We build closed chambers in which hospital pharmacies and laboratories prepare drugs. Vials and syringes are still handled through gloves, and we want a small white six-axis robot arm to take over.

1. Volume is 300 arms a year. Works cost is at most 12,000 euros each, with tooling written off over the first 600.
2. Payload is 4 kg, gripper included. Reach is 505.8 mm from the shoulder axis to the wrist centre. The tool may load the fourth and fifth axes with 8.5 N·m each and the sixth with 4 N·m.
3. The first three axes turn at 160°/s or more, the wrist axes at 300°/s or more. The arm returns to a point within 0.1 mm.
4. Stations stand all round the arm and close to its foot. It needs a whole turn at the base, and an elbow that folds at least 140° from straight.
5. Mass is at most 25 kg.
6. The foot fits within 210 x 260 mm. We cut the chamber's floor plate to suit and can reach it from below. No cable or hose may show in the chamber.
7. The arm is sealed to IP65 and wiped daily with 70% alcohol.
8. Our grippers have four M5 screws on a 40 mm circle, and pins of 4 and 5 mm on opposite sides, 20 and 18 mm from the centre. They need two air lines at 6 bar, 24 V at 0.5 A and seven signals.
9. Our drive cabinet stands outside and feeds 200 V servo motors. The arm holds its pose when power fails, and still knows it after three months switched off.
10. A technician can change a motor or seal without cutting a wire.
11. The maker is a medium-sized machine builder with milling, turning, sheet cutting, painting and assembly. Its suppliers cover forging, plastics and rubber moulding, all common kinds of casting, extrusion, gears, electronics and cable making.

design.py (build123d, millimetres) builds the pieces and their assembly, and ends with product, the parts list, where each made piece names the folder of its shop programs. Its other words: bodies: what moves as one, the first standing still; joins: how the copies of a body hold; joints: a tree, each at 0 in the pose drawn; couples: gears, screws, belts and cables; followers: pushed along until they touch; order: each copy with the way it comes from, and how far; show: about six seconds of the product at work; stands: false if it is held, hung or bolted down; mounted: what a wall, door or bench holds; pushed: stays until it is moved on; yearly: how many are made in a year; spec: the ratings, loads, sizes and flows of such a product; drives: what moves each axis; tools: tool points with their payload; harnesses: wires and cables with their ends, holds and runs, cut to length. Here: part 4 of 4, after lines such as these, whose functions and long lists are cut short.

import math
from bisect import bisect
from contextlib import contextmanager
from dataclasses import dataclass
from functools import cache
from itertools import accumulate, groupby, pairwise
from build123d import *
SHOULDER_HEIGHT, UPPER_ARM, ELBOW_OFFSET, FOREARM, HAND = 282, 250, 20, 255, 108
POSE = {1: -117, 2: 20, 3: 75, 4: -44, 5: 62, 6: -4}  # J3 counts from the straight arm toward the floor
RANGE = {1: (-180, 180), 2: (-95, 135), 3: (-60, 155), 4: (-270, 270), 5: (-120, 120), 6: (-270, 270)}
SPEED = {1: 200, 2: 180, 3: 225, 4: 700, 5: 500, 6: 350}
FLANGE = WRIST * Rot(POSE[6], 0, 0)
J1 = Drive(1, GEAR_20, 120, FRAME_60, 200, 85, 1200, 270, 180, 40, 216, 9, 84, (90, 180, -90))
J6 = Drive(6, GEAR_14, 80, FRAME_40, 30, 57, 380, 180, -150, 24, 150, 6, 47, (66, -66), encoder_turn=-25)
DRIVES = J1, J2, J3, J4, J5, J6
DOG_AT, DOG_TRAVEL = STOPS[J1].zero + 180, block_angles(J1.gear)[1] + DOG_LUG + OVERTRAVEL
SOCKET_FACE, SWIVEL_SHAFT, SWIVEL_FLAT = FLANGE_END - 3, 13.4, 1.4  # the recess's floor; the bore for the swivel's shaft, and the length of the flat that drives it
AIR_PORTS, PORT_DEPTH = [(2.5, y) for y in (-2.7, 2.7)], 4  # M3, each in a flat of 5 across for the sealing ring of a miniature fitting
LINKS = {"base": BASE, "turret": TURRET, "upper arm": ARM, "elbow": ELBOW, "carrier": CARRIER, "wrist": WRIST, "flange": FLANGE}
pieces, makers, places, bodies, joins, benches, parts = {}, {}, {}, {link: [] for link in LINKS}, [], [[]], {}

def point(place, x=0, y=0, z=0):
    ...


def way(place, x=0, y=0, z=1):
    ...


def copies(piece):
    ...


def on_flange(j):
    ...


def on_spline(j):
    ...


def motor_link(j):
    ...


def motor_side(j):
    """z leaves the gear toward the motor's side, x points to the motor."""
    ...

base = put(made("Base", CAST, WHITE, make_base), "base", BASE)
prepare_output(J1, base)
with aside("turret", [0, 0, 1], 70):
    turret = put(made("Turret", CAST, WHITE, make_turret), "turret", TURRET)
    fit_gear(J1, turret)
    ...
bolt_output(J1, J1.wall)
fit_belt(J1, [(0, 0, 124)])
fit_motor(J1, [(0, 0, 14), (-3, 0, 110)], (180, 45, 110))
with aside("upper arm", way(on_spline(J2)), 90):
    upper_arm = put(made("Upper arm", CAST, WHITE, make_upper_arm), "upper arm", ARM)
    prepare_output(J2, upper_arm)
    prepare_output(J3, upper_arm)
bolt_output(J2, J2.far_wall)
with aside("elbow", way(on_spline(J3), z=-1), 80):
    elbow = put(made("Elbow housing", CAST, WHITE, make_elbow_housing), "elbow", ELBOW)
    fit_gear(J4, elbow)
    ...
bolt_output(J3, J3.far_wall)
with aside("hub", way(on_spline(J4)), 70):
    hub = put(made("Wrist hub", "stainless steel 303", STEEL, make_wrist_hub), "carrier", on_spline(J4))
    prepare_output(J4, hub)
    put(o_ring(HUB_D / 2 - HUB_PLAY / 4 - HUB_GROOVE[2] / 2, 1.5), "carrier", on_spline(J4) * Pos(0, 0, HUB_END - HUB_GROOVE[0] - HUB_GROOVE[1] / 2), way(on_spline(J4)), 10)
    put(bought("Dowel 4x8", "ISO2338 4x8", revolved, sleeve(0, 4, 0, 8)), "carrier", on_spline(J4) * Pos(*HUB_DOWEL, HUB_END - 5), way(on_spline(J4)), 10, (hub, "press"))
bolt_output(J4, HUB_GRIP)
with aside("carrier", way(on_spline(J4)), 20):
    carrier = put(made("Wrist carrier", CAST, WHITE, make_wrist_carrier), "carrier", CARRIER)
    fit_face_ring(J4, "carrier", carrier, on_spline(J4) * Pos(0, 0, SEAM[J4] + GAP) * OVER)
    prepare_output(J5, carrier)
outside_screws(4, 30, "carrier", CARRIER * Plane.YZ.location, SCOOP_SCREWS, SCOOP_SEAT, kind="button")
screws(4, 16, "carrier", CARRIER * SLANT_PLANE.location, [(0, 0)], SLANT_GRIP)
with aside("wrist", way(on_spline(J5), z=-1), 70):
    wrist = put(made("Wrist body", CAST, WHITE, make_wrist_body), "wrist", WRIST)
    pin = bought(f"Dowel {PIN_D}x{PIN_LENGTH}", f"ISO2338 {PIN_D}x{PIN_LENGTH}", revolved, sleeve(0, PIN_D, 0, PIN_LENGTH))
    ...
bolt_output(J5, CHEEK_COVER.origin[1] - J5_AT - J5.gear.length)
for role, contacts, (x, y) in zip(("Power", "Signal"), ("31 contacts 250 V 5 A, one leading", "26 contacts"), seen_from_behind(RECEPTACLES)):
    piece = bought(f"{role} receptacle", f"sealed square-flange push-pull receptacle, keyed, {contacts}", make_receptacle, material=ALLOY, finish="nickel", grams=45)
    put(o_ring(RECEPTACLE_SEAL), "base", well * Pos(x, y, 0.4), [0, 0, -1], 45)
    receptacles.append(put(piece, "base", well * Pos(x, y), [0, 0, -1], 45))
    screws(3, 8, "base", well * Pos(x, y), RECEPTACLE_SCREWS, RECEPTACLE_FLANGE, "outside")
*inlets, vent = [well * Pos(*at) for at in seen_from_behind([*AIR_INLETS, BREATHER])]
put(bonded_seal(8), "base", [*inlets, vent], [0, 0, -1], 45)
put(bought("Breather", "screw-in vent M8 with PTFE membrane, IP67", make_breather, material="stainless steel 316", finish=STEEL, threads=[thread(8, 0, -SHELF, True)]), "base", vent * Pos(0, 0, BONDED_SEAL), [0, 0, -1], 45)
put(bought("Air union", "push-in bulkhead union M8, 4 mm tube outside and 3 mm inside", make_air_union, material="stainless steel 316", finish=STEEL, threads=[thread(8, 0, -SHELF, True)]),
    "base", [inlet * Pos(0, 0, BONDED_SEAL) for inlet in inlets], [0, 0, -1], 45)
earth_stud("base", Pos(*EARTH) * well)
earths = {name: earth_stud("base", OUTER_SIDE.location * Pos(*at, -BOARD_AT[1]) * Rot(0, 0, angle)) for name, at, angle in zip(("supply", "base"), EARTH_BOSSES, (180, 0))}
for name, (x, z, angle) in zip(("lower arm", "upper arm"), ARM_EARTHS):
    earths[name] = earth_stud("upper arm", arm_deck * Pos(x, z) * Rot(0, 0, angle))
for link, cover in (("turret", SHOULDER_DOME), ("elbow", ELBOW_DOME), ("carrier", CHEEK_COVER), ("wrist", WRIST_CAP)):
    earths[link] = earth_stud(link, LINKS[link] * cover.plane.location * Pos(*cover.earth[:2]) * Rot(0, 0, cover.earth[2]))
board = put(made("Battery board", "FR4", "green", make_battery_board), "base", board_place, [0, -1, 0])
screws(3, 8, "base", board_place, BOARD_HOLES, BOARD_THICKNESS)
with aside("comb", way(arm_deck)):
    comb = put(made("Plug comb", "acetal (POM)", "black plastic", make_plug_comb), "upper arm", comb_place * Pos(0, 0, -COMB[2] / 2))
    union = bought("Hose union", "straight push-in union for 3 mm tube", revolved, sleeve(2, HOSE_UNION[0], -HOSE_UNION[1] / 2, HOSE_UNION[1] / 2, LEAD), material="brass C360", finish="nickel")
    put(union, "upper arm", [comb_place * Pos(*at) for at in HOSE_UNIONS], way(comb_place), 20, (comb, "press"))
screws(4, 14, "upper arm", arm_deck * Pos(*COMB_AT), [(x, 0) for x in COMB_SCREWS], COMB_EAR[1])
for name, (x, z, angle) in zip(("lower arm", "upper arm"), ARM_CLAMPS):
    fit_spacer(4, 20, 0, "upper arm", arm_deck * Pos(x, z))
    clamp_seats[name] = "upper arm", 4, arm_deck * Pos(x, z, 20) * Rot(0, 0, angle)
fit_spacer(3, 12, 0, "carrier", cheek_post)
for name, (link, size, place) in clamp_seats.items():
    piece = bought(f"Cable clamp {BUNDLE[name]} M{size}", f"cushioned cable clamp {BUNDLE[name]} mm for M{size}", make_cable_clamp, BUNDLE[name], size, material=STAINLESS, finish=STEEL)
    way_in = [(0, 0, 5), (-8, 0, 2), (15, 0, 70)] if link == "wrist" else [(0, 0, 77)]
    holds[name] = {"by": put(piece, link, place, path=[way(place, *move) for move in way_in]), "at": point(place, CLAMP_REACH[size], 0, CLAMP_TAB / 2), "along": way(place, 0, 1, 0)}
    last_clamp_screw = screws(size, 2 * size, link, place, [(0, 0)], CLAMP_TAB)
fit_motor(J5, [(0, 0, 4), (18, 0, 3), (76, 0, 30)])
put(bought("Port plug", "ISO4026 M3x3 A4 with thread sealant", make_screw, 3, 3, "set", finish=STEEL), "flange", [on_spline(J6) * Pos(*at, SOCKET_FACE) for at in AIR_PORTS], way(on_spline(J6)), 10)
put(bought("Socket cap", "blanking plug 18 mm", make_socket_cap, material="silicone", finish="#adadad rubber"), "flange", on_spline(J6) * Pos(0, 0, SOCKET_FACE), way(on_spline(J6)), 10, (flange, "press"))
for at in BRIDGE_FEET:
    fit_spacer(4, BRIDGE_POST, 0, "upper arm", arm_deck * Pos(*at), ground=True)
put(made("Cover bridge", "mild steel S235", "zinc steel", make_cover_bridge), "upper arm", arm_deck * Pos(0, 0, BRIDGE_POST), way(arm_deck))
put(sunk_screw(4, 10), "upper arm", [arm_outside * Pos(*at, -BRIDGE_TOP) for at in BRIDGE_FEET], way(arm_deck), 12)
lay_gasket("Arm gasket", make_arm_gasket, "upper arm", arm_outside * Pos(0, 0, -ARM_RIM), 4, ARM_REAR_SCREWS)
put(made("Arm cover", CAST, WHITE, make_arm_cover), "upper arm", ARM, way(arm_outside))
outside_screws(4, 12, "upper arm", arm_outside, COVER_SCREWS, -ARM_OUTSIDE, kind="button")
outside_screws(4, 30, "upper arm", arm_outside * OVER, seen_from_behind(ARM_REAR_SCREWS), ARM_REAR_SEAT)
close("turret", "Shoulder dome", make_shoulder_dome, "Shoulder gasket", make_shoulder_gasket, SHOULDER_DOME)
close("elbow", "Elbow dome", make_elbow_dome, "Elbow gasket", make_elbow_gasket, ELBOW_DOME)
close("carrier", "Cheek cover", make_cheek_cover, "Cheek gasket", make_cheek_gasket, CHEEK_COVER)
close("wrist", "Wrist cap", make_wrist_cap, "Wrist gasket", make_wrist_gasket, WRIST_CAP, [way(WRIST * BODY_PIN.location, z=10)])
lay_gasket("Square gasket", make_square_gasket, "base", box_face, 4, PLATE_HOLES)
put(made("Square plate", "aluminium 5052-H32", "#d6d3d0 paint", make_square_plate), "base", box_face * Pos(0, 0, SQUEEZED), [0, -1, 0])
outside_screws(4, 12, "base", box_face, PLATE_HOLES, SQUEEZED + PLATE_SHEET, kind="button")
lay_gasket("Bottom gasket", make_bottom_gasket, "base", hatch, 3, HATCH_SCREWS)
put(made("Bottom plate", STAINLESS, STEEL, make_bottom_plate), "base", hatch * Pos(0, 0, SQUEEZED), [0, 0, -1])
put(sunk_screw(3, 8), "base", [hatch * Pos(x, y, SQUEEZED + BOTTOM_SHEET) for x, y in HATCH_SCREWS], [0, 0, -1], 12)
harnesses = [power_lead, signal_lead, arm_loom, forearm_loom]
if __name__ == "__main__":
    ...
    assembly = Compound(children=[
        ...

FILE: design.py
        *copies("Wrist carrier"),  # Wrist carrier
        *copies("J4 face ring"),  # J4 face ring
        *copies("J5 guide tube"),  # J5 guide tube
        *copies("Shaft seal 18x24x3"),  # Shaft seal 18x24x3
        *copies("Shim 27"),  # Shim 27
        *copies("Stop pad 14"),  # Stop pad 14
        *copies("J5 lip seal"),  # J5 lip seal
        *copies("Button screw M4x30"),  # Button screw M4x30
        *copies("Screw M4x16"),  # Screw M4x16
        *copies("Wrist body"),  # Wrist body
        *copies("Dowel 3x16"),  # Dowel 3x16
        *copies("J6 pillar"),  # J6 pillar
        *copies("O-ring 57x1"),  # O-ring 57x1
        *copies("Flexspline 14 by 80"),  # Flexspline 14 by 80
        *copies("Crossed rollers 14 by 80"),  # Crossed rollers 14 by 80
        *copies("Circular spline 14 by 80"),  # Circular spline 14 by 80
        *copies("J6 wave generator"),  # J6 wave generator
        *copies("Bearing 6704 outer ring"),  # Bearing 6704 outer ring
        *copies("Bearing 6704 inner ring"),  # Bearing 6704 inner ring
        *copies("Screw M3x22"),  # Screw M3x22
        *copies("O-ring 37x1"),  # O-ring 37x1
        *copies("Nose ring"),  # Nose ring
        *copies("J6 lip seal"),  # J6 lip seal
        *copies("Tool flange"),  # Tool flange
        *copies("Sealing screw M3x16"),  # Sealing screw M3x16
        *copies("J6 input pulley"),  # J6 input pulley
        *copies("Circlip 17"),  # Circlip 17
        *copies("J6 belt"),  # J6 belt
        *copies("J6 motor plate"),  # J6 motor plate
        *copies("J6 stator"),  # J6 stator
        *copies("J6 rotor"),  # J6 rotor
        *copies("J6 brake"),  # J6 brake
        *copies("J6 encoder"),  # J6 encoder
        *copies("J6 motor pulley"),  # J6 motor pulley
        *copies("Swivel collar"),  # Swivel collar
        *copies("Swivel shaft"),  # Swivel shaft
        *copies("Tool socket"),  # Tool socket
        *copies("O-ring 12x1"),  # O-ring 12x1
        *copies("Hose nipple"),  # Hose nipple
        *copies("Screw M3x10"),  # Screw M3x10
        *copies("Spacer M3x40 stud 10"),  # Spacer M3x40 stud 10
        *copies("J5 pillar"),  # J5 pillar
        *copies("Wear ring 14"),  # Wear ring 14
        *copies("J5 wave generator"),  # J5 wave generator
        *copies("Stop block 14"),  # Stop block 14
        *copies("J5 input pulley"),  # J5 input pulley
        *copies("J5 belt"),  # J5 belt
        *copies("O-ring 29x1"),  # O-ring 29x1
        *copies("Power receptacle"),  # Power receptacle
        *copies("Stainless screw M3x8"),  # Stainless screw M3x8
        *copies("Signal receptacle"),  # Signal receptacle
        *copies("Bonded seal M8"),  # Bonded seal M8
        *copies("Breather"),  # Breather
        *copies("Air union"),  # Air union
        *copies("Earth lock washer"),  # Earth lock washer
        *copies("Earth screw"),  # Earth screw
        *copies("Battery board"),  # Battery board
        *copies("Screw M3x8"),  # Screw M3x8
        *copies("Plug comb"),  # Plug comb
        *copies("Hose union"),  # Hose union
        *copies("Screw M4x14"),  # Screw M4x14
        *copies("Spacer M4x20 stud 5"),  # Spacer M4x20 stud 5
        *copies("Spacer M3x12 stud 4"),  # Spacer M3x12 stud 4
        *copies("Cable clamp 9 M4"),  # Cable clamp 9 M4
        *copies("Cable clamp 8 M4"),  # Cable clamp 8 M4
        *copies("Cable clamp 7 M3"),  # Cable clamp 7 M3
        *copies("Screw M3x6"),  # Screw M3x6
        *copies("J5 motor plate"),  # J5 motor plate
        *copies("J5 stator"),  # J5 stator
        *copies("J5 rotor"),  # J5 rotor
        *copies("J5 brake"),  # J5 brake
        *copies("J5 encoder"),  # J5 encoder
        *copies("J5 motor pulley"),  # J5 motor pulley
        *copies("Port plug"),  # Port plug
        *copies("Socket cap"),  # Socket cap
        *copies("Spacer M4x30 stud 5"),  # Spacer M4x30 stud 5
        *copies("Cover bridge"),  # Cover bridge
        *copies("Sunk screw M4x10"),  # Sunk screw M4x10
        *copies("Gasket stop M4"),  # Gasket stop M4
        *copies("Arm gasket"),  # Arm gasket
        *copies("Arm cover"),  # Arm cover
        *copies("Button screw M4x12"),  # Button screw M4x12
        *copies("Stainless screw M4x30"),  # Stainless screw M4x30
        *copies("Shoulder gasket"),  # Shoulder gasket
        *copies("Shoulder dome"),  # Shoulder dome
        *copies("Stainless screw M4x12"),  # Stainless screw M4x12
        *copies("Elbow gasket"),  # Elbow gasket
        *copies("Elbow dome"),  # Elbow dome
        *copies("Gasket stop M3"),  # Gasket stop M3
        *copies("Cheek gasket"),  # Cheek gasket
        *copies("Cheek cover"),  # Cheek cover
        *copies("Sealing screw M3x10"),  # Sealing screw M3x10
        *copies("Wrist gasket"),  # Wrist gasket
        *copies("Wrist cap"),  # Wrist cap
        *copies("Square gasket"),  # Square gasket
        *copies("Square plate"),  # Square plate
        *copies("Bottom gasket"),  # Bottom gasket
        *copies("Bottom plate"),  # Bottom plate
        *copies("Sunk screw M3x8"),  # Sunk screw M3x8
    ])

# Rated and peak: the motor's through the belt, less 0.015 to 0.058 N m for the two shaft seals, and through the gear at 75% efficiency; or the gear's catalogue value where that is less.
# Full load at full reach and 0.25 s to full speed tilt J1's bearing with 110 N m, of 187 allowed; J2's peak leaves it a static safety of 3.
TORQUE = {1: (52, 113), 2: (87, 204), 3: (40.5, 113), 4: (12, 35), 5: (10, 30), 6: (5.7, 17)}
WRIST_MOMENT = {4: 8.5, 5: 8.5, 6: 4}  # what the tool may put on each axis
joints, couples, drives = [], [], []
for j, (parent, child), axis in zip(DRIVES, pairwise(LINKS), ((0, 0, 1), (0, 1, 0), (0, 1, 0), (1, 0, 0), (0, 1, 0), (1, 0, 0))):
    name, place, n = f"J{j.number}", motor_side(j), j.number
    joints.append({"name": name, "type": "hinge", "on": parent, "moves": child, "at": point(on_flange(j), z=j.gear.ring / 2), "axis": way(LINKS[child], *axis), "range": [q - POSE[n] for q in RANGE[n]]})
    for role, x in (("input", 0), ("rotor", j.centres)):
        joints.append({"name": f"{name} {role}", "type": "hinge", "on": motor_link(j), "moves": f"{name} {role}", "at": point(place, x, 0, j.motor_face * bool(x)), "axis": way(LINKS[child], *axis)})
    ratio = -j.ratio if j.side > 0 else (j.ratio + 1) * (1 if motor_link(j) == parent else -1)
    couples.append({"follows": f"{name} input", "drive": name, "ratio": ratio, "between": parts[j, "gear"], "unit": True})
    couples.append({"follows": f"{name} rotor", "drive": f"{name} input", "between": parts[j, "wheels"], "belt": parts[j, "belt"]})
    drives.append({"joint": name, "by": parts[j, "motor"][:2], "rated": TORQUE[n][0], "peak": TORQUE[n][1], "speed": SPEED[n], "brake": True})
joints.append({"name": "J1 dog", "type": "hinge", "on": "base", "moves": "J1 dog", "at": point(places["J1 stop dog"][0]), "axis": [0, 0, 1], "range": [-DOG_TRAVEL, DOG_TRAVEL]})


def reach(seconds, *angles):
    return {"move": {f"J{n}": angle - POSE[n] for n, angle in enumerate(angles, 1)}, "seconds": seconds}


product = {
    "name": "Six-axis pharmaceutical robot arm",
    "yearly": 300,
    "pieces": pieces, "bodies": bodies, "joins": joins, "joints": joints, "couples": couples, "drives": drives, "harnesses": harnesses, "order": benches[0],
    "followers": [{"joint": "J1 dog", "between": [parts[J1, "dog"], parts[J1, "stop"]], "pushed": True}],
    "tools": [{"on": flange, "at": point(FLANGE, HAND), "payload_kg": 4}],
    "stands": False, "mounted": [base],
    "spec": {"grams": 25000, "volts": 200, "ip": 65, "mates": [[flange, "PCD 40"]],
             "flows": [{"of": "air", "bar": 6, "in": point(inlet, z=10), "out": point(on_spline(J6), *port, SOCKET_FACE - PORT_DEPTH - 1), "bore": 1.5} for inlet, port in zip(inlets, AIR_PORTS)],
             "loads": [{"joint": f"J{n}", "newton_metres": moment} for n, moment in WRIST_MOMENT.items()]},
    "show": [reach(1, -130, 25, 85, 0, 70, 0), reach(0.6, -130, 42, 92, 0, 46, 0), reach(1.4, -20, -5, 70, 0, 25, 0), reach(0.9, -20, -5, 70, 130, -65, 200),
             reach(1.4, 65, 42, 92, 0, 46, -80), reach(1.7, *POSE.values())],
}
